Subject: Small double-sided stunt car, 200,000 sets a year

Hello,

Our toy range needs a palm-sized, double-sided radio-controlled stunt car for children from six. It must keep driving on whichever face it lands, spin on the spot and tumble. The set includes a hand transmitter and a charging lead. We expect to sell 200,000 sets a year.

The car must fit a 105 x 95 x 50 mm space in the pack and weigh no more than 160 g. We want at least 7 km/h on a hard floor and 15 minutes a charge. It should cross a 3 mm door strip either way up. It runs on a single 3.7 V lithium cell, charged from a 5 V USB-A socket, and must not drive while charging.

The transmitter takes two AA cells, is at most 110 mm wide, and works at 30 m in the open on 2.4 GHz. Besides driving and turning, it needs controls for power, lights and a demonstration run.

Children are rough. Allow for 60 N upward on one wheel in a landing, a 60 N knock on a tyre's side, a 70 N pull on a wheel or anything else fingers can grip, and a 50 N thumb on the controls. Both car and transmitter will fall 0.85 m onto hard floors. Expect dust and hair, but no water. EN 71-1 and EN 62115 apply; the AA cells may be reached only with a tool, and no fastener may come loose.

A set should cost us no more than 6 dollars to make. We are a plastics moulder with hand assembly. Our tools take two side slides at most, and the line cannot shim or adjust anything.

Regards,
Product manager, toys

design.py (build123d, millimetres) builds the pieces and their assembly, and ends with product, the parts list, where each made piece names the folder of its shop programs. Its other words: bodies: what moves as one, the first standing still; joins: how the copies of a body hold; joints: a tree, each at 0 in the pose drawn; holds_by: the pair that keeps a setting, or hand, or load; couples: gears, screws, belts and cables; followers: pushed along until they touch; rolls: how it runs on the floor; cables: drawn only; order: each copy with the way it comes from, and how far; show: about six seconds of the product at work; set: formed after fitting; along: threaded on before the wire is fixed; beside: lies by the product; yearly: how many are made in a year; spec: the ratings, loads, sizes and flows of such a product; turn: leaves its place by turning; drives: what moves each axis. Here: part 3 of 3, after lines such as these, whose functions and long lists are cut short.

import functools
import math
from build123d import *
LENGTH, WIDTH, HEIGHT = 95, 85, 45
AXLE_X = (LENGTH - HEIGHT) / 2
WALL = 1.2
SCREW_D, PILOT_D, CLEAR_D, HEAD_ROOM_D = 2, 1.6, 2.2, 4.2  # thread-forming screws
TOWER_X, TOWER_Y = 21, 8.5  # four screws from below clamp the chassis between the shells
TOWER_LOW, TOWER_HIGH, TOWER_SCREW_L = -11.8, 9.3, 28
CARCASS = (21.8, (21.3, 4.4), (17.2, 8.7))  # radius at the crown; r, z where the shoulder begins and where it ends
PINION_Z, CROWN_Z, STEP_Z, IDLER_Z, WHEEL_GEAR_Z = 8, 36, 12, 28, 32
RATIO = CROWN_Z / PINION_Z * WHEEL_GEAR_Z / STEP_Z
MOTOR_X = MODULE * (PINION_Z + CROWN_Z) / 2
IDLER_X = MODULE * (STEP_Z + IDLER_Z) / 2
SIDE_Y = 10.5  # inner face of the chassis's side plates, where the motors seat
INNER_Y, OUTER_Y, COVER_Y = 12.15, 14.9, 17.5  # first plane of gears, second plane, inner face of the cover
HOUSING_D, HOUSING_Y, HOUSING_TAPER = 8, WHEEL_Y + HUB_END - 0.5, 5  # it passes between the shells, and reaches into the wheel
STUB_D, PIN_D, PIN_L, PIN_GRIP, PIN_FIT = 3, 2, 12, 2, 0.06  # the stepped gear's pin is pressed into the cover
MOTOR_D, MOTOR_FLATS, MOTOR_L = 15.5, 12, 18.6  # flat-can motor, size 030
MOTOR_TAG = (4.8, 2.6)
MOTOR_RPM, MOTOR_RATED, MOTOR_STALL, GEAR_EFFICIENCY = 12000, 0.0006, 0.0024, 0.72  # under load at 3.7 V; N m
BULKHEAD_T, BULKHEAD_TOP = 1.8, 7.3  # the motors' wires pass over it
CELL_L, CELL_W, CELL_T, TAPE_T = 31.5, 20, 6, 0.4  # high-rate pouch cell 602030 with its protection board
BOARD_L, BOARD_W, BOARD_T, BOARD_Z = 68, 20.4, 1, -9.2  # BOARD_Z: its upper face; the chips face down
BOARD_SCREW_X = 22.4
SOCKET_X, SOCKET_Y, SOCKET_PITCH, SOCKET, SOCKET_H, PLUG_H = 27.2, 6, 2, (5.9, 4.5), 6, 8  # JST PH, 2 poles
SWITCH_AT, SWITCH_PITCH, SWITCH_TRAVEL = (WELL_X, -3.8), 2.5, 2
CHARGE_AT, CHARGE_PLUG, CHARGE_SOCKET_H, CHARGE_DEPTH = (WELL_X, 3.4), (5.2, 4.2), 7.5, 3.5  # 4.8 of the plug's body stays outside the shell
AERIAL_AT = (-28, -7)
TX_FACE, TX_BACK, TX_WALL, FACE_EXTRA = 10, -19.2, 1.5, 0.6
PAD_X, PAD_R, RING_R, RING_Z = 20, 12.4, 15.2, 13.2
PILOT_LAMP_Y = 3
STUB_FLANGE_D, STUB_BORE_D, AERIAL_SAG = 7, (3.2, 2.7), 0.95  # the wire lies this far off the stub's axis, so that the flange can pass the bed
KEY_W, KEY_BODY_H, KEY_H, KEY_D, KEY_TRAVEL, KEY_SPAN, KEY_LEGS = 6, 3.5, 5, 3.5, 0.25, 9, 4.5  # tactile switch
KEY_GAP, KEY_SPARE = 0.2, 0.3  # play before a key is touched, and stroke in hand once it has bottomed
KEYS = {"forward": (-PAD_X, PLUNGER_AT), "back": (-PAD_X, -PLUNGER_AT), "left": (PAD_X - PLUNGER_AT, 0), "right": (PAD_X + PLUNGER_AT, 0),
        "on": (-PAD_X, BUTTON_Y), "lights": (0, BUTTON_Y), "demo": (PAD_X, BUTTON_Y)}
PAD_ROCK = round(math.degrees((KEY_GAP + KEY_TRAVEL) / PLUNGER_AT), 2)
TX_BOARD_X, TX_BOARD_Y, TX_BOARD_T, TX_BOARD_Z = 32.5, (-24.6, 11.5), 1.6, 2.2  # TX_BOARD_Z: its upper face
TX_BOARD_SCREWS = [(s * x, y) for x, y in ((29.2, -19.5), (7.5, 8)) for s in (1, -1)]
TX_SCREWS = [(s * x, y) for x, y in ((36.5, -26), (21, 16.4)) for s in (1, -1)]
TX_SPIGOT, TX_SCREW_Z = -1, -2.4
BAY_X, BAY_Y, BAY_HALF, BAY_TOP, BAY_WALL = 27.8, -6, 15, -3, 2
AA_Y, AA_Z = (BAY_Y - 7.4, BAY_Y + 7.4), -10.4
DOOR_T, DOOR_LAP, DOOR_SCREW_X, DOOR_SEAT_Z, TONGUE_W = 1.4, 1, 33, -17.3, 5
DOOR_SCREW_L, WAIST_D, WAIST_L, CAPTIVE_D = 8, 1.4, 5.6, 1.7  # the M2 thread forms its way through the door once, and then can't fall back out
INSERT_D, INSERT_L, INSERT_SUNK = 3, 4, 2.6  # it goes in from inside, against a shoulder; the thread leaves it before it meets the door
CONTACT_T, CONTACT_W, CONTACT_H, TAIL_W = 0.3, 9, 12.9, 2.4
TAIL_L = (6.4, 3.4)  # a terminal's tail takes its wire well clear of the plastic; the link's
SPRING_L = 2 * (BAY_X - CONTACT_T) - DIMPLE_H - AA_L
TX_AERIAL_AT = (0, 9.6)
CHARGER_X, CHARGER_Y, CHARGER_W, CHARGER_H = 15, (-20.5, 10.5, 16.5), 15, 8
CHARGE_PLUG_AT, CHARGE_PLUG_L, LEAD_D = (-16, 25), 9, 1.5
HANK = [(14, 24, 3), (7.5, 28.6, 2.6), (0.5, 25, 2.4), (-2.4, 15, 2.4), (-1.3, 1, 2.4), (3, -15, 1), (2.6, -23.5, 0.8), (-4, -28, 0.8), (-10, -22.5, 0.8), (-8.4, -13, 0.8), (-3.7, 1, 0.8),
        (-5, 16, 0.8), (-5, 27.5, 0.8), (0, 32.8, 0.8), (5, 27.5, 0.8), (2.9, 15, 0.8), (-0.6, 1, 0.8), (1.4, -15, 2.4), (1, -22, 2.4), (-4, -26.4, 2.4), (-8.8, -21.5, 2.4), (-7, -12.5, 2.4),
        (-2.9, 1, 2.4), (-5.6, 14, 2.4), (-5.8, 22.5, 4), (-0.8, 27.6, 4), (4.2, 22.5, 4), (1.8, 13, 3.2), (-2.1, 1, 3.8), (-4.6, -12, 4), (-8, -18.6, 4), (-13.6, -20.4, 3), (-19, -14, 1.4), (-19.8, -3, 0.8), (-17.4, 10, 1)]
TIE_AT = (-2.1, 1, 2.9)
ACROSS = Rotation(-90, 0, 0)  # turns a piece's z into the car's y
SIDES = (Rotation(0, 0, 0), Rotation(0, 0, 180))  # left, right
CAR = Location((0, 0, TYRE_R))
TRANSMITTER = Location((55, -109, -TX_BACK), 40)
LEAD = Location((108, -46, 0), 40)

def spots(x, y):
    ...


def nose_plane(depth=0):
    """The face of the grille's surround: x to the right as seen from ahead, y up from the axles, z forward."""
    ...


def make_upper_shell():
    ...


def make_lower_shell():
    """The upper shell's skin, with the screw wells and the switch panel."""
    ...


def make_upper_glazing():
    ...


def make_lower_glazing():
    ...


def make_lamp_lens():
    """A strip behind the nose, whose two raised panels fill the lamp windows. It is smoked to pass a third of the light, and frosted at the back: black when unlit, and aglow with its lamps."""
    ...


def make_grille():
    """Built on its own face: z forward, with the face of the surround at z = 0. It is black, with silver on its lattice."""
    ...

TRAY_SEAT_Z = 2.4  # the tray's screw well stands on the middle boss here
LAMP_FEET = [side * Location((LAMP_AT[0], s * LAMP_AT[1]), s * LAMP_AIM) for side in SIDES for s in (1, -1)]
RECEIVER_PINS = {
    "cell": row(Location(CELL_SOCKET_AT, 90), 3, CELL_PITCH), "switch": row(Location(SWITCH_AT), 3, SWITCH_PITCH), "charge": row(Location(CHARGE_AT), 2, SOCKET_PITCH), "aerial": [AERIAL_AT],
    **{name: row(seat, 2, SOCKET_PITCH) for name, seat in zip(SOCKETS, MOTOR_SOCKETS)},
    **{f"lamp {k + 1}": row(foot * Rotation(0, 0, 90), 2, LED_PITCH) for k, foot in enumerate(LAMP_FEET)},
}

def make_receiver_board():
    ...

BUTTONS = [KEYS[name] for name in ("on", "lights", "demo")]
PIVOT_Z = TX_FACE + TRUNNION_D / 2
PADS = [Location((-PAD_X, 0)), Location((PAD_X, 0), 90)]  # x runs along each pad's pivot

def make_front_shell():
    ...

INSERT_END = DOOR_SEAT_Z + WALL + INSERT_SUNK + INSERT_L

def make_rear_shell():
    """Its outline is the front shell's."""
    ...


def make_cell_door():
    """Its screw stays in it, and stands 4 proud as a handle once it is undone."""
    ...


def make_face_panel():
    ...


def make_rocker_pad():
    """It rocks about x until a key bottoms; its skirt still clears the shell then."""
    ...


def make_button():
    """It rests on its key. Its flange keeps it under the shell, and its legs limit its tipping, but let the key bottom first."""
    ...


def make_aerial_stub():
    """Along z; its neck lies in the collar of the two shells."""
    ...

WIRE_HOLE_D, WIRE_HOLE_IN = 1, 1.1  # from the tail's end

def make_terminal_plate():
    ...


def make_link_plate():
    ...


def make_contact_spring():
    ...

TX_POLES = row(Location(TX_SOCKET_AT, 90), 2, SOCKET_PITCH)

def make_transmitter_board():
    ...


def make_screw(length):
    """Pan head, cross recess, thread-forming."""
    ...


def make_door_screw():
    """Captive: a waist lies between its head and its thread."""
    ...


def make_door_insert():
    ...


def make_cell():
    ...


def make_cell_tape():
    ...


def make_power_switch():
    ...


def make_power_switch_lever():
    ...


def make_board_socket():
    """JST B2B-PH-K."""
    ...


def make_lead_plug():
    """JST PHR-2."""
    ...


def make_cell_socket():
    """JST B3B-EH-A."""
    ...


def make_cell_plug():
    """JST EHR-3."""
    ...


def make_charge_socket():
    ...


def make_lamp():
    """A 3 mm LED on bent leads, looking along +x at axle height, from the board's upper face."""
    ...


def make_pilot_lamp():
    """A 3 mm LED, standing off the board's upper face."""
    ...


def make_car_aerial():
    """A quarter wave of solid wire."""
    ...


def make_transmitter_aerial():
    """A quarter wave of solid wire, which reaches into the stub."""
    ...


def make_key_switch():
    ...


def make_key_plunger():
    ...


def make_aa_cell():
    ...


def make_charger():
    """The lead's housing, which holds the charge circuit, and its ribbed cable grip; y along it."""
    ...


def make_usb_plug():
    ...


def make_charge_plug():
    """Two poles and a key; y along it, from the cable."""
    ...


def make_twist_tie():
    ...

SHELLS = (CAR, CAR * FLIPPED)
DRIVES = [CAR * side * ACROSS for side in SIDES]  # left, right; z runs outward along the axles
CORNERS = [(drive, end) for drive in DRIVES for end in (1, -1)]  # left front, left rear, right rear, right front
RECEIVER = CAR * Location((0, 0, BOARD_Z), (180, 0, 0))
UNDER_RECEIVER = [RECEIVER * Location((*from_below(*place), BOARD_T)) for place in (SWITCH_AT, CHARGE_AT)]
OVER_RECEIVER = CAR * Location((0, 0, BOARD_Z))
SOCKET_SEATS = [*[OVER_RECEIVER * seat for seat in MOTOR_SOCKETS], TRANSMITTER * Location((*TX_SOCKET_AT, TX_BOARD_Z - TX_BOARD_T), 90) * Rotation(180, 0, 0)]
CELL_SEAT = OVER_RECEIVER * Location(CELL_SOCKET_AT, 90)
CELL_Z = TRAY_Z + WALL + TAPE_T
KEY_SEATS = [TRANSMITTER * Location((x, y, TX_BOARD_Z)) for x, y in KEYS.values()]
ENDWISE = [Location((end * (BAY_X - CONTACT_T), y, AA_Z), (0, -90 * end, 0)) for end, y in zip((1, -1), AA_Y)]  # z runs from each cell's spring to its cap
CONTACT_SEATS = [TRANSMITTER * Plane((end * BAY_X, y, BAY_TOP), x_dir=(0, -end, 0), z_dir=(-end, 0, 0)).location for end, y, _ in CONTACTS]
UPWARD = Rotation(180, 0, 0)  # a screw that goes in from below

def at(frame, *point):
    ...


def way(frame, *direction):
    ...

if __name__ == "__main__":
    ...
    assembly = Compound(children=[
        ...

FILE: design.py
        CAR * Pos(0, 0, TRAY_SEAT_Z + WALL) * make_screw(8),  # Tray screw-1
        CAR * Pos(0, 0, CELL_Z - TAPE_T) * make_cell_tape(),  # Cell tape-1
        CAR * Pos(0, 0, CELL_Z) * make_cell(),  # Cell-1
        RECEIVER * make_receiver_board(),  # Receiver board-1
        *[CAR * side * Pos(BOARD_SCREW_X, 0, BOARD_Z - BOARD_T) * UPWARD * make_screw(6) for side in SIDES],  # Receiver screw
        UNDER_RECEIVER[0] * make_power_switch(),  # Power switch-1
        UNDER_RECEIVER[0] * make_power_switch_lever(),  # Power switch lever-1
        UNDER_RECEIVER[1] * make_charge_socket(),  # Charge socket-1
        *[seat * make_board_socket() for seat in SOCKET_SEATS],  # Board socket
        *[seat * make_lead_plug() for seat in SOCKET_SEATS],  # Lead plug
        CELL_SEAT * make_cell_socket(),  # Cell socket-1
        CELL_SEAT * make_cell_plug(),  # Cell plug-1
        *[OVER_RECEIVER * foot * make_lamp() for foot in LAMP_FEET],  # Lamp
        CAR * Pos(*AERIAL_AT, BOARD_Z) * make_car_aerial(),  # Car aerial-1
        SHELLS[0] * make_upper_shell(),  # Upper shell-1
        SHELLS[1] * make_lower_shell(),  # Lower shell-1
        SHELLS[0] * make_upper_glazing(),  # Upper glazing-1
        SHELLS[1] * make_lower_glazing(),  # Lower glazing-1
        *[shell * make_lamp_lens() for shell in SHELLS],  # Lamp lens
        *[shell * nose_plane().location * make_grille() for shell in SHELLS],  # Grille
        *[CAR * Pos(x, y, TOWER_LOW - WALL) * UPWARD * make_screw(TOWER_SCREW_L) for x, y in spots(TOWER_X, TOWER_Y)],  # Body screw
        TRANSMITTER * make_front_shell(),  # Front shell-1
        TRANSMITTER * make_rear_shell(),  # Rear shell-1
        TRANSMITTER * make_face_panel(),  # Face panel-1
        *[TRANSMITTER * pad * make_rocker_pad() for pad in PADS],  # Rocker pad
        *[TRANSMITTER * Pos(*place) * make_button() for place in BUTTONS],  # Button
        TRANSMITTER * ACROSS * make_aerial_stub(),  # Aerial stub-1
        TRANSMITTER * Pos(0, 0, TX_BOARD_Z - TX_BOARD_T) * make_transmitter_board(),  # Transmitter board-1
        *[seat * make_key_switch() for seat in KEY_SEATS],  # Key switch
        *[seat * make_key_plunger() for seat in KEY_SEATS],  # Key plunger
        TRANSMITTER * Pos(0, PILOT_LAMP_Y, TX_BOARD_Z) * make_pilot_lamp(),  # Pilot lamp-1
        TRANSMITTER * Pos(*TX_AERIAL_AT, TX_BOARD_Z) * make_transmitter_aerial(),  # Transmitter aerial-1
        *[TRANSMITTER * Pos(x, y, TX_BOARD_Z - TX_BOARD_T) * UPWARD * make_screw(7) for x, y in TX_BOARD_SCREWS],  # Board screw
        *[TRANSMITTER * Pos(x, y, TX_SCREW_Z) * UPWARD * make_screw(8) for x, y in TX_SCREWS],  # Case screw
        *[seat * make_terminal_plate() for seat in CONTACT_SEATS[:2]],  # Terminal plate
        CONTACT_SEATS[2] * make_link_plate(),  # Link plate-1
        *[TRANSMITTER * seat * make_contact_spring() for seat in ENDWISE],  # Contact spring
        *[TRANSMITTER * seat * Pos(0, 0, SPRING_L) * make_aa_cell() for seat in ENDWISE],  # AA cell
        TRANSMITTER * make_cell_door(),  # Cell door-1
        TRANSMITTER * Pos(DOOR_SCREW_X, BAY_Y, DOOR_SEAT_Z) * UPWARD * make_door_screw(),  # Door screw-1
        TRANSMITTER * Pos(DOOR_SCREW_X, BAY_Y, INSERT_END) * make_door_insert(),  # Door insert-1
        LEAD * Pos(CHARGER_X, 0, CHARGER_H / 2) * make_charger(),  # Charger-1
        LEAD * Pos(CHARGER_X, 0, CHARGER_H / 2) * make_usb_plug(),  # USB plug-1
        LEAD * Pos(*CHARGE_PLUG_AT, CHARGE_PLUG[1] / 2) * make_charge_plug(),  # Charge plug-1
        LEAD * Pos(*TIE_AT[:2], TIE_AT[2] + 0.6) * make_twist_tie(),  # Twist tie-1
    ])


# ================================================================ the product
YELLOW, BLACK, TURQUOISE, WHITE = "#f6d535 plastic", "#17171a plastic", "#48dce2 plastic", "white plastic"
CORNER_NAMES = ("left front", "left rear", "right rear", "right front")
SIDE_NAMES = ("left", "right")
OUTWARD = ([0, 1, 0], [0, -1, 0])
ABOVE, BELOW = [0, 0, 1], [0, 0, -1]


def made(folder, material, finish):
    return {"folder": folder, "material": material, "finish": finish}


def bought(name, material, finish, grams):
    return {"bought": name, "material": material, "finish": finish, "grams": grams}


def copies(name, count):
    return [f"{name}-{k + 1}" for k in range(count)]


def put(what, source=None, travel=None):
    step = {"put": [what] if isinstance(what, str) else what}
    return {**step, "from": source, "travel": travel} if source else step


def group(name, *steps):
    return {"group": name, "steps": list(steps)}


def spindle(name, k, x, y):
    return {"name": name, "type": "hinge", "on": "frame", "moves": name, "at": at(DRIVES[k], x, 0, y), "axis": [0, 1, 0]}


def mesh(follower, driver, teeth_follower, teeth_driver, between):
    return {"follows": follower, "drive": driver, "ratio": -teeth_driver / teeth_follower, "between": between}


def wire(frame, d, finish, *stations):
    """Each station is a point and the way the wire runs there."""
    return {"d": d, "finish": finish, "through": [["frame", at(frame, *point), way(frame, *Vector(heading).normalized())] for point, heading in stations]}


def motor_wire(side, outer):
    """From the outer tag on the motor's end cap, or from the breaker on its can, round the can's edge, up between the tray and the bulkhead, over it and down into its plug."""
    x, y = MOTOR_X + MOTOR_TAG[0] * (1 if outer else -1), SIDE_Y - MOTOR_L - 1.2
    lane, pole = (-5.2, -SOCKET_Y - SOCKET_PITCH / 2) if outer else (-3.6, -SOCKET_Y + SOCKET_PITCH / 2)
    start = [((x, y, MOTOR_TAG[1] + 0.1), (1, 0, 1)), ((18.2, -8.2, 5), (0.4, 1, 1.2))]
    if not outer:
        start = [((3.4, -3.6, 4.4), (-1, 0, 0)), ((1.3, -6.4, 4.7), (0, -1, 0)), ((3.4, y, 5.1), (1, 0, 0)),
                 ((x + 6, y, 5.3), (1, 0, 0)), ((15.4, -9.5, 5.4), (1, 0.2, 0)), ((17.5, -7.2, 5.6), (0.1, 1, 0.2))]
    return wire(CAR * side, 0.7, "red plastic" if outer else "black plastic", *start, ((18.1, lane - 1, 7.2), (0.5, 1, 1.5)),
                ((20.2, lane, BULKHEAD_TOP + 1.2), (1, 0, 0)), ((26.2, (lane + pole) / 2, 5.4), (1, -0.2, -1.4)), ((SOCKET_X, pole, BOARD_Z + PLUG_H), (0, 0, -1)))


def cell_wire(pole, finish):
    (x, y), lane = RECEIVER_PINS["cell"][pole], 2 + 1.5 * pole
    return wire(CAR, 1.1, finish, ((CELL_L / 2, lane, CELL_Z + 2), (1, 0, 0)), ((21.5, lane, CELL_Z + 1.6), (1, 0, -0.2)), ((x, y, 3), (0, 0, -1)), ((x, y, BOARD_Z + PLUG_H), (0, 0, -1)))


def terminal_wire(k, finish, *loop):
    """From a terminal's tail to the plug, with a loop in the grip, so that it is plugged in while the halves lie apart."""
    x, plug = WIRE_HOLE_IN - BAY_X - CONTACT_T - TAIL_L[0], TX_BOARD_Z - TX_BOARD_T - PLUG_H
    return wire(TRANSMITTER, 0.8, finish, ((x, AA_Y[k], BAY_TOP + WALL), BELOW), *loop, ((*TX_POLES[k], plug - 2.5), ABOVE), ((*TX_POLES[k], plug), ABOVE))


def hank():
    points = [(CHARGER_X, CHARGER_Y[2], CHARGER_H / 2), *HANK, (CHARGE_PLUG_AT[0], CHARGE_PLUG_AT[1] - 3, CHARGE_PLUG[1] / 2)]
    headings = [(Vector(c) - Vector(b)).normalized() + (Vector(b) - Vector(a)).normalized() for a, b, c in zip(points, points[1:], points[2:])]
    return wire(LEAD, LEAD_D, "black rubber", *zip(points, [(0, 1, 0), *headings, (0, 1, 0)]))


def motor_steps(k):
    name = f"{SIDE_NAMES[k]} motor"
    return [group(name, put([f"Motor-{k + 1}", f"Motor rotor-{k + 1}"]), put(f"Pinion-{k + 1}", OUTWARD[k], 8)), put(f"@{name}", ABOVE, 25)]


def gear_steps(k):
    """The cover lies open side up, and the whole train is meshed in it in plain view. The chassis closes it from above: pin and shafts find their bores, and then the pinion's pointed teeth their gaps."""
    side, one, two, out, inward = SIDE_NAMES[k], 2 * k + 1, 2 * k + 2, OUTWARD[k], OUTWARD[1 - k]
    return [*[group(f"axle {n}", put(f"Wheel shaft-{n}"), put(f"Wheel gear-{n}", inward, 12)) for n in (one, two)],
            group(f"{side} gearbox", put(f"Gear cover-{k + 1}"), put(f"Gear pin-{k + 1}", inward, 12), put(f"@axle {one}", inward, 32), put(f"@axle {two}", inward, 32),
                  put([f"Idler-{one}", f"Idler-{two}"], inward, 12), put(f"Stepped gear-{k + 1}", inward, 14)),
            put(f"@{side} gearbox", out, 15), put(copies("Cover screw", 8)[4 * k:4 * k + 4], out, 15)]


def wheel_steps(left, right):
    """Two opposite wheels are pressed on together while the chassis is still open. The press's steel spacer stands between their shafts' inner ends, so that no gear or bearing takes its force."""
    pair = list(zip((left, right), OUTWARD))
    return [*[group(f"wheel {n}", put(f"Rim-{n}"), put(f"Tyre-{n}", out, 22)) for n, out in pair], *[put(f"@wheel {n}", out, 20) for n, out in pair]]


def shell_steps(k, level):
    inside, back = (BELOW, ABOVE)[k], [(1, -1)[k], 0, 0]
    return [group(f"{level} body", put(f"{level.title()} shell-1"),
                  {"put": [f"Grille-{k + 1}"], "path": [[3 * back[0], 0, 0], [0, 0, 25 * inside[2]]]},
                  put(f"{level.title()} glazing-1", inside, 30),
                  {"put": [f"Lamp lens-{k + 1}"], "path": [[3 * back[0], 0, 0], [0, 0, 25 * inside[2]]]}),
            put(f"@{level} body", (ABOVE, BELOW)[k], 30)]


MOTOR = "brushed flat-can motor 030, 3.7 V, 12000 rpm, 0.6 mN m, 1.1 A at stall, with suppressor, knurled shaft and 77 C resetting bimetal breaker glued to its can, end play 0.25"
POWER_SWITCH = "slide switch SPDT, 0.5 A, 8.5 x 3.7, 2 mm travel, lever 4, pins cropped to 2"
KEY_SWITCH = "tactile switch 6 x 6 x 5, surface mount, 1.6 N"
CHARGE_LEAD = "USB charging lead for one lithium cell, 5 V in, 4.2 V 0.25 A out"
KEY_CAPS = ["Rocker pad-1"] * 2 + ["Rocker pad-2"] * 2 + copies("Button", 3)
ON_RECEIVER = ["Power switch-1", "Charge socket-1", *copies("Board socket", 2), "Cell socket-1", *copies("Lamp", 4), "Car aerial-1"]
ON_TRANSMITTER = [*copies("Key switch", 7), "Pilot lamp-1", "Transmitter aerial-1", "Board socket-3"]
WHEEL_SPEED = MOTOR_RPM * 6 / RATIO  # degrees a second: 8.5 km/h

product = {
    "name": "Double-sided RC stunt car",
    "yearly": 200000,
    "pieces": {
        "Upper shell": made("upper_shell", "ABS", YELLOW),
        "Lower shell": made("lower_shell", "ABS", YELLOW),
        "Upper glazing": made("upper_glazing", "ABS", BLACK),

        "Lower glazing": made("lower_glazing", "ABS", BLACK),
        "Lamp lens": made("lamp_lens", "PC", "#34343a translucent plastic"),
        "Grille": made("grille", "ABS", "#d4d6da paint"),  # only its lattice is silver: the pits stay black
        "Tyre": made("tyre", "rubber NR", "black rubber"),
        "Rim": made("rim", "ABS", YELLOW),
        "Chassis": made("chassis", "ABS", BLACK),
        "Gear cover": made("gear_cover", "PA6", BLACK),
        "Cell tray": made("cell_tray", "ABS", BLACK),
        "Pinion": made("pinion", "acetal (POM)", WHITE),
        "Stepped gear": made("stepped_gear", "PA6", WHITE),
        "Idler": made("idler", "acetal (POM)", WHITE),
        "Wheel gear": made("wheel_gear", "PA6", WHITE),
        "Wheel shaft": made("wheel_shaft", "bolt steel 23MnB4", "zinc steel"),
        "Receiver board": made("receiver_board", "FR4", "green"),
        "Motor": bought(MOTOR, "steel", "zinc steel", 8.4),
        "Motor rotor": bought(MOTOR, "steel", "steel", 0.3),
        "Gear pin": {"bought": f"ISO2338 {PIN_D}x{PIN_L}"},
        "Cell": bought("lithium pouch cell 602030, 3.7 V, 0.25 Ah, 15 C, with protection board and 10k thermistor, three leads", "lithium cell", "aluminium", 7),
        "Cell tape": bought("double-sided foam tape 0.4", "foam", WHITE, 0.05),
        "Power switch": bought(POWER_SWITCH, "zinc steel", "zinc steel", 0.24),
        "Power switch lever": bought(POWER_SWITCH, "pom", "black plastic", 0.04),
        "Charge socket": bought("charge socket, 2 poles, 2 mm pitch, keyed, 1 A, pins cropped to 2", "pa6", "black plastic", 0.25),
        "Board socket": bought("JST PH header B2B-PH-K, 2 poles, 2 A", "pa6", WHITE, 0.12),
        "Lead plug": bought("JST PH plug PHR-2, 2 poles, 2 A", "pa6", WHITE, 0.12),
        "Cell socket": bought("JST EH header B3B-EH-A, 3 poles, 3 A", "pa6", WHITE, 0.2),
        "Cell plug": bought("JST EH plug EHR-3, 3 poles, 3 A", "pa6", WHITE, 0.2),
        "Lamp": bought("LED 3 mm white, 20 mA, 90 degree beam, leads bent", "acrylic", "clear", 0.12),
        "Car aerial": bought("insulated solid wire 0.7 x 31", "copper", WHITE, 0.05),
        **{name: {"bought": f"TAPPING {SCREW_D}x{length}"} for name, length in (("Cover screw", 6), ("Receiver screw", 6), ("Tray screw", 8), ("Body screw", TOWER_SCREW_L),
                                                                                ("Board screw", 7), ("Case screw", 8))},
        "Door screw": {**bought(f"captive thread-rolling pan head screw M{SCREW_D}x{DOOR_SCREW_L}, waisted, cross recess", "steel", "zinc steel", 0.25),
                       "threads": [{"male": True, "d": SCREW_D, "pitch": 0.4, "from": [0, 0, -WAIST_L], "to": [0, 0, -DOOR_SCREW_L]}]},
        "Door insert": {"bought": f"INSERT M{SCREW_D}x{INSERT_L}"},
        "Front shell": made("front_shell", "ABS", YELLOW),
        "Rear shell": made("rear_shell", "ABS", YELLOW),
        "Cell door": made("cell_door", "ABS", YELLOW),
        "Face panel": {**made("face_panel", "ABS", BLACK), "set": True},
        "Rocker pad": made("rocker_pad", "ABS", TURQUOISE),
        "Button": made("button", "ABS", TURQUOISE),
        "Aerial stub": made("aerial_stub", "PA6", BLACK),
        "Transmitter board": made("transmitter_board", "FR4", "green"),
        "Terminal plate": {**made("terminal_plate", "steel DC01", "nickel"), "set": True},
        "Link plate": {**made("link_plate", "steel DC01", "nickel"), "set": True},
        "Contact spring": made("contact_spring", "spring steel", "nickel"),
        "Key switch": bought(KEY_SWITCH, "pa6", "black plastic", 0.25),
        "Key plunger": bought(KEY_SWITCH, "pom", "grey plastic", 0.034),
        "Pilot lamp": bought("LED 3 mm red, 20 mA", "acrylic", "#4a1416 plastic", 0.12),
        "Transmitter aerial": bought("insulated solid wire 0.7 x 31", "copper", WHITE, 0.05),
        "AA cell": {"bought": "CELL AA", "grams": 15},  # zinc-carbon
        "Charger": bought(CHARGE_LEAD, "abs", "#2b302b plastic", 4),
        "USB plug": bought(CHARGE_LEAD, "steel", "nickel", 1.8),
        "Charge plug": bought("charge plug, 2 poles, 2 mm pitch, keyed, on the charging lead", "pvc", "#2b302b plastic", 0.4),
        "Twist tie": bought("twist tie", "pvc", "black plastic", 0.1),
    },
    "bodies": {
        "frame": ["Chassis-1"],
        **{f"{corner} wheel": [f"{name}-{k + 1}" for name in ("Wheel shaft", "Wheel gear", "Rim", "Tyre")] for k, corner in enumerate(CORNER_NAMES)},
        **{f"{corner} idler": [f"Idler-{k + 1}"] for k, corner in enumerate(CORNER_NAMES)},
        **{f"{side} stepped gear": [f"Stepped gear-{k + 1}"] for k, side in enumerate(SIDE_NAMES)},
        **{f"{side} rotor": [f"Motor rotor-{k + 1}", f"Pinion-{k + 1}"] for k, side in enumerate(SIDE_NAMES)},
        "power": ["Power switch lever-1"],
        "throttle pad": ["Rocker pad-1"],
        "steering pad": ["Rocker pad-2"],
        **{f"{name} button": [f"Button-{k + 1}"] for k, name in enumerate(list(KEYS)[4:])},
        **{f"{name} key": [f"Key plunger-{k + 1}"] for k, name in enumerate(KEYS)},
    },
    "joins": [
        *[[f"{a}-{k}", f"{b}-{k}", "press"] for k in range(1, 5) for a, b in (("Wheel shaft", "Wheel gear"), ("Wheel shaft", "Rim"))],  # on knurls
        *[[f"{a}-{k}", f"{b}-{k}", "press"] for k in (1, 2) for a, b in (("Motor rotor", "Pinion"), ("Gear pin", "Gear cover"))],
        ["Cell tape-1", "Cell tray-1", "glue"], ["Cell-1", "Cell tape-1", "glue"],  # the tape peels off, and the cell is on a plug
        *[[part, "Receiver board-1", "solder"] for part in ON_RECEIVER],
        *[[f"Lead plug-{k}", f"Board socket-{k}", "press"] for k in (1, 2, 3)], ["Cell plug-1", "Cell socket-1", "press"],  # keyed plugs with a friction lock, pushed in by hand
        *[[part, f"{level} shell-1", "glue"] for k, level in enumerate(("Upper", "Lower")) for part in (f"{level} glazing-1", f"Lamp lens-{k + 1}", f"Grille-{k + 1}")],
        ["Face panel-1", "Front shell-1", "stake"], ["Door insert-1", "Rear shell-1", "press"],
        *[[part, "Transmitter board-1", "solder"] for part in ON_TRANSMITTER],
        ["Contact spring-1", "Link plate-1", "solder"], ["Contact spring-2", "Terminal plate-2", "solder"],
        *[[plate, "Rear shell-1", "stake"] for plate in (*copies("Terminal plate", 2), "Link plate-1")],  # a folded tail, not an upset head
    ],
    "joints": [
        *[spindle(f"{corner} wheel", k // 2, CORNERS[k][1] * AXLE_X, HOUSING_Y) for k, corner in enumerate(CORNER_NAMES)],
        *[spindle(f"{corner} idler", k // 2, CORNERS[k][1] * IDLER_X, OUTER_Y) for k, corner in enumerate(CORNER_NAMES)],
        *[spindle(f"{side} stepped gear", k, 0, OUTER_Y) for k, side in enumerate(SIDE_NAMES)],
        *[spindle(f"{side} rotor", k, MOTOR_X, SIDE_Y) for k, side in enumerate(SIDE_NAMES)],
        {"name": "power", "type": "slide", "on": "frame", "moves": "power", "at": at(UNDER_RECEIVER[0], 0, 0, 3), "axis": [1, 0, 0], "range": [0, SWITCH_TRAVEL],
         "holds_by": ["Power switch lever-1", "Power switch-1"]},
        # Pads and buttons turn and slide in the transmitter's front shell, not on the car; each is stopped and sprung back by its key
        *[{"name": name, "type": "hinge", "on": "frame", "moves": name, "at": at(TRANSMITTER, x, 0, PIVOT_Z), "axis": way(TRANSMITTER, *axis), "range": [-PAD_ROCK, PAD_ROCK], "holds_by": "hand"}
          for name, x, axis in (("throttle pad", -PAD_X, (-1, 0, 0)), ("steering pad", PAD_X, (0, 1, 0)))],
        *[{"name": f"{name} button", "type": "slide", "on": "frame", "moves": f"{name} button", "at": at(TRANSMITTER, *KEYS[name], TX_FACE), "axis": BELOW, "range": [-KEY_GAP, KEY_TRAVEL], "holds_by": "hand"}
          for name in list(KEYS)[4:]],
        *[{"name": f"{name} key", "type": "slide", "on": "frame", "moves": f"{name} key", "at": at(seat, 0, 0, KEY_H), "axis": BELOW, "range": [0, KEY_TRAVEL]} for name, seat in zip(KEYS, KEY_SEATS)],
    ],
    "couples": [couple for k, side in enumerate(SIDE_NAMES) for near, far, one, two in [(*CORNER_NAMES[2 * k:2 * k + 2], 2 * k + 1, 2 * k + 2)] for couple in (
        mesh(f"{near} idler", f"{near} wheel", IDLER_Z, WHEEL_GEAR_Z, [f"Idler-{one}", f"Wheel gear-{one}"]),
        mesh(f"{side} stepped gear", f"{near} idler", STEP_Z, IDLER_Z, [f"Stepped gear-{k + 1}", f"Idler-{one}"]),
        mesh(f"{side} rotor", f"{side} stepped gear", PINION_Z, CROWN_Z, [f"Pinion-{k + 1}", f"Stepped gear-{k + 1}"]),
        mesh(f"{far} idler", f"{side} stepped gear", IDLER_Z, STEP_Z, [f"Idler-{two}", f"Stepped gear-{k + 1}"]),
        mesh(f"{far} wheel", f"{far} idler", WHEEL_GEAR_Z, IDLER_Z, [f"Wheel gear-{two}", f"Idler-{two}"]))],
    "followers": [{"joint": f"{name} key", "between": [f"Key plunger-{k + 1}", KEY_CAPS[k]], "toward": -1} for k, name in enumerate(KEYS)],
    "drives": [{"joint": f"{CORNER_NAMES[2 * k]} wheel", "by": [f"Motor-{k + 1}", f"Motor rotor-{k + 1}"], "rated": round(MOTOR_RATED * RATIO * GEAR_EFFICIENCY, 4),
                "peak": round(MOTOR_STALL * RATIO * GEAR_EFFICIENCY, 4), "speed": WHEEL_SPEED} for k in (0, 1)],
    "rolls": {"along": [1, 0, 0], "wheels": [[f"{corner} wheel", f"Tyre-{k + 1}"] for k, corner in enumerate(CORNER_NAMES)]},
    "beside": ["Rear shell-1", "Charger-1", "Charge plug-1", "Twist tie-1"],
    # Car, cell rail: pouch cell, 3.7 V, 3.7 A at most; red and black wire (AWG 24) to plug J1 (3 A), then the resettable fuse F1 (holds 1.6 A, trips at 2.8).
    #   The cell's thermistor: white wire, J1, an analogue input of U2.
    #   Charge socket J2: its minus returns through the switch's off throw, so the car either runs or charges.
    # Car, switched rail: Q1, worked by the slide switch, 3.7 V, 0.7 A running, 1.7 A at a start and 2.3 A at most in a reversal. The switch is the stop: it cuts both drives.
    #   Left motor: bridge U3 (DRV8213, 4 A, set to limit at 1.1 A), plug J3 (2 A), red wire to a tag, black wire to the breaker on the motor's can. Right motor: U5 and J4 likewise.
    #   Each bridge reports its current to an analogue input of U2, through R9 and R10; U2 cuts off a jammed motor, and the breaker backs it up at 77 C.
    #   Four lamps, 7 mA each (16 on a full cell), from this rail into two outputs of U2.
    # Car, logic rail: U4, 2.5 V, 25 mA, clear of the switched rail's deepest dip (2.9 V): radio U1 with its aerial wire, and controller U2.
    # Transmitter: two AA cells, 3 V, 30 mA, by red and black wire from the terminal plates to plug J1; seven keys on inputs of U2, the pilot lamp on an output, radio U1.
    # Charging lead: USB 5 V in, 4.2 V and 0.25 A out to J2. Its two cores lie in one sheath, and are drawn as one cable
    # Both controllers need a program, which pairs them and stops the motors when packets cease, one draws over 0.65 A for 2 s or the cell passes 50 C; it is no part of this design
    "cables": [
        *[motor_wire(side, outer) for side in SIDES for outer in (True, False)],
        *[cell_wire(pole, finish) for pole, finish in enumerate(("black plastic", WHITE, "red plastic"))],
        terminal_wire(0, "red plastic", ((-33.4, -17, -6.5), (0, -1, 0)), ((-38.5, -21, -6.5), (-1, 0, 0)), ((-43.5, -16, -7.5), (0, 1, -0.3)), ((-41.8, -10, -11), (0.6, 0.8, -0.5)),
                      ((-38.5, -7.2, -12.9), (1, 0.2, 0))),
        terminal_wire(1, "black plastic", ((-37, 1.4, -5.5), (-1, 0, 0)), ((-41, -3, -5), (0, -1, 0)), ((-41, -13, -5), (0, -1, 0)), ((-38, -17, -9.5), (0.5, 0, -1)),
                      ((-35.5, -12.5, -14.6), (0, 1, -0.1)), ((-35.5, -9, -14.6), (0, 1, 0.1))),
        hank(),
    ],
    # Gears and bores are greased as they go in, and tyres are stretched over their rims; no step says so
    # Motors and terminals come with their wires soldered on; the terminals' crimps pass the bay's slots and then click into their plug
    "order": [
        put("Chassis-1"), *motor_steps(0), *motor_steps(1), put("Cell tray-1", ABOVE, 20), put("Tray screw-1", ABOVE, 20),
        *gear_steps(0), *gear_steps(1), *wheel_steps(1, 4), *wheel_steps(2, 3), put("Cell tape-1", ABOVE, 15), put("Cell-1", ABOVE, 15),
        group("receiver", put("Receiver board-1"), put(["Power switch-1", "Power switch lever-1"], BELOW, 10), put("Charge socket-1", BELOW, 10), put(ON_RECEIVER[2:], ABOVE, 10)),
        put("@receiver", BELOW, 30), put(copies("Receiver screw", 2), BELOW, 15), put([*copies("Lead plug", 2), "Cell plug-1"], ABOVE, 25),
        *shell_steps(0, "upper"), *shell_steps(1, "lower"), put(copies("Body screw", 4), BELOW, 25),
        group("transmitter",
              put("Front shell-1"), put(copies("Rocker pad", 2), ABOVE, 12), put("Face panel-1", ABOVE, 12), put(copies("Button", 3), BELOW, 20),
              group("key board", put("Transmitter board-1"), *[put([f"Key switch-{k}", f"Key plunger-{k}"], ABOVE, 10) for k in range(1, 8)], put(ON_TRANSMITTER[7:9], ABOVE, 10),
                    put("Board socket-3", BELOW, 10)),
              put("@key board", BELOW, 20), put(copies("Board screw", 4), BELOW, 15),
              {"put": ["Aerial stub-1"], "path": [[0, 0, -2 * AERIAL_SAG], way(TRANSMITTER, 0, 25, 0)]},  # over the wire, and into its bed
              put("Lead plug-3", BELOW, 15),
              group("link", put("Link plate-1"), put("Contact spring-1", way(TRANSMITTER, -1, 0, 0), 10)),
              group("minus terminal", put("Terminal plate-2"), put("Contact spring-2", way(TRANSMITTER, 1, 0, 0), 10)),
              group("back", put("Rear shell-1"), put("Door insert-1", ABOVE, 15), put("Terminal plate-1", BELOW, 22), put("@minus terminal", BELOW, 22), put("@link", BELOW, 22)),
              put("@back", BELOW, 15), put(copies("Case screw", 4), BELOW, 28), put(copies("AA cell", 2), BELOW, 20),
              {"put": ["Cell door-1"], "turn": {"at": at(TRANSMITTER, -BAY_X - DOOR_LAP, BAY_Y, TX_BACK + TX_WALL), "axis": way(TRANSMITTER, 0, 1, 0), "angle": 12},
               "path": [way(TRANSMITTER, 3, 0, -0.6), [0, 0, -10]]},
              put("Door screw-1", BELOW, 12)),  # its thread forms its way through the door's pilot hole, and then takes the insert
        put("@transmitter", ABOVE, 40),
        put(["Charger-1", "USB plug-1"], ABOVE, 20), put(["Charge plug-1", "Twist tie-1"], ABOVE, 20),
    ],
    "show": [
        {"move": {"power": SWITCH_TRAVEL, "on button": KEY_TRAVEL}, "seconds": 0.4},
        {"light": True, "move": {"on button": 0, "throttle pad": -PAD_ROCK}, "seconds": 0.4},
        {"move": {"roll": -280}, "seconds": 2.2},
        {"move": {"throttle pad": PAD_ROCK}, "seconds": 0.3},
        {"move": {"roll": 0}, "seconds": 2.2},
        {"move": {"throttle pad": 0}, "seconds": 0.3},
    ],
    "spec": {"grams": 200, "volts": 3.7, "run_hours": 0.25, "loads": [
        {"on": "Rim-1", "newtons": 60, "way": ABOVE},
        {"on": "Rim-2", "newtons": 70, "way": OUTWARD[0]},  # a child pulls at a wheel
        {"on": "Rim-1", "newtons": 60, "way": OUTWARD[1], "at": at(CAR, AXLE_X, WIDTH / 2, -CARCASS[2][0])},  # a knock on the sidewall's ridge
        {"on": "Rocker pad-1", "newtons": 50, "way": BELOW},  # a thumb's full force
    ]},
}
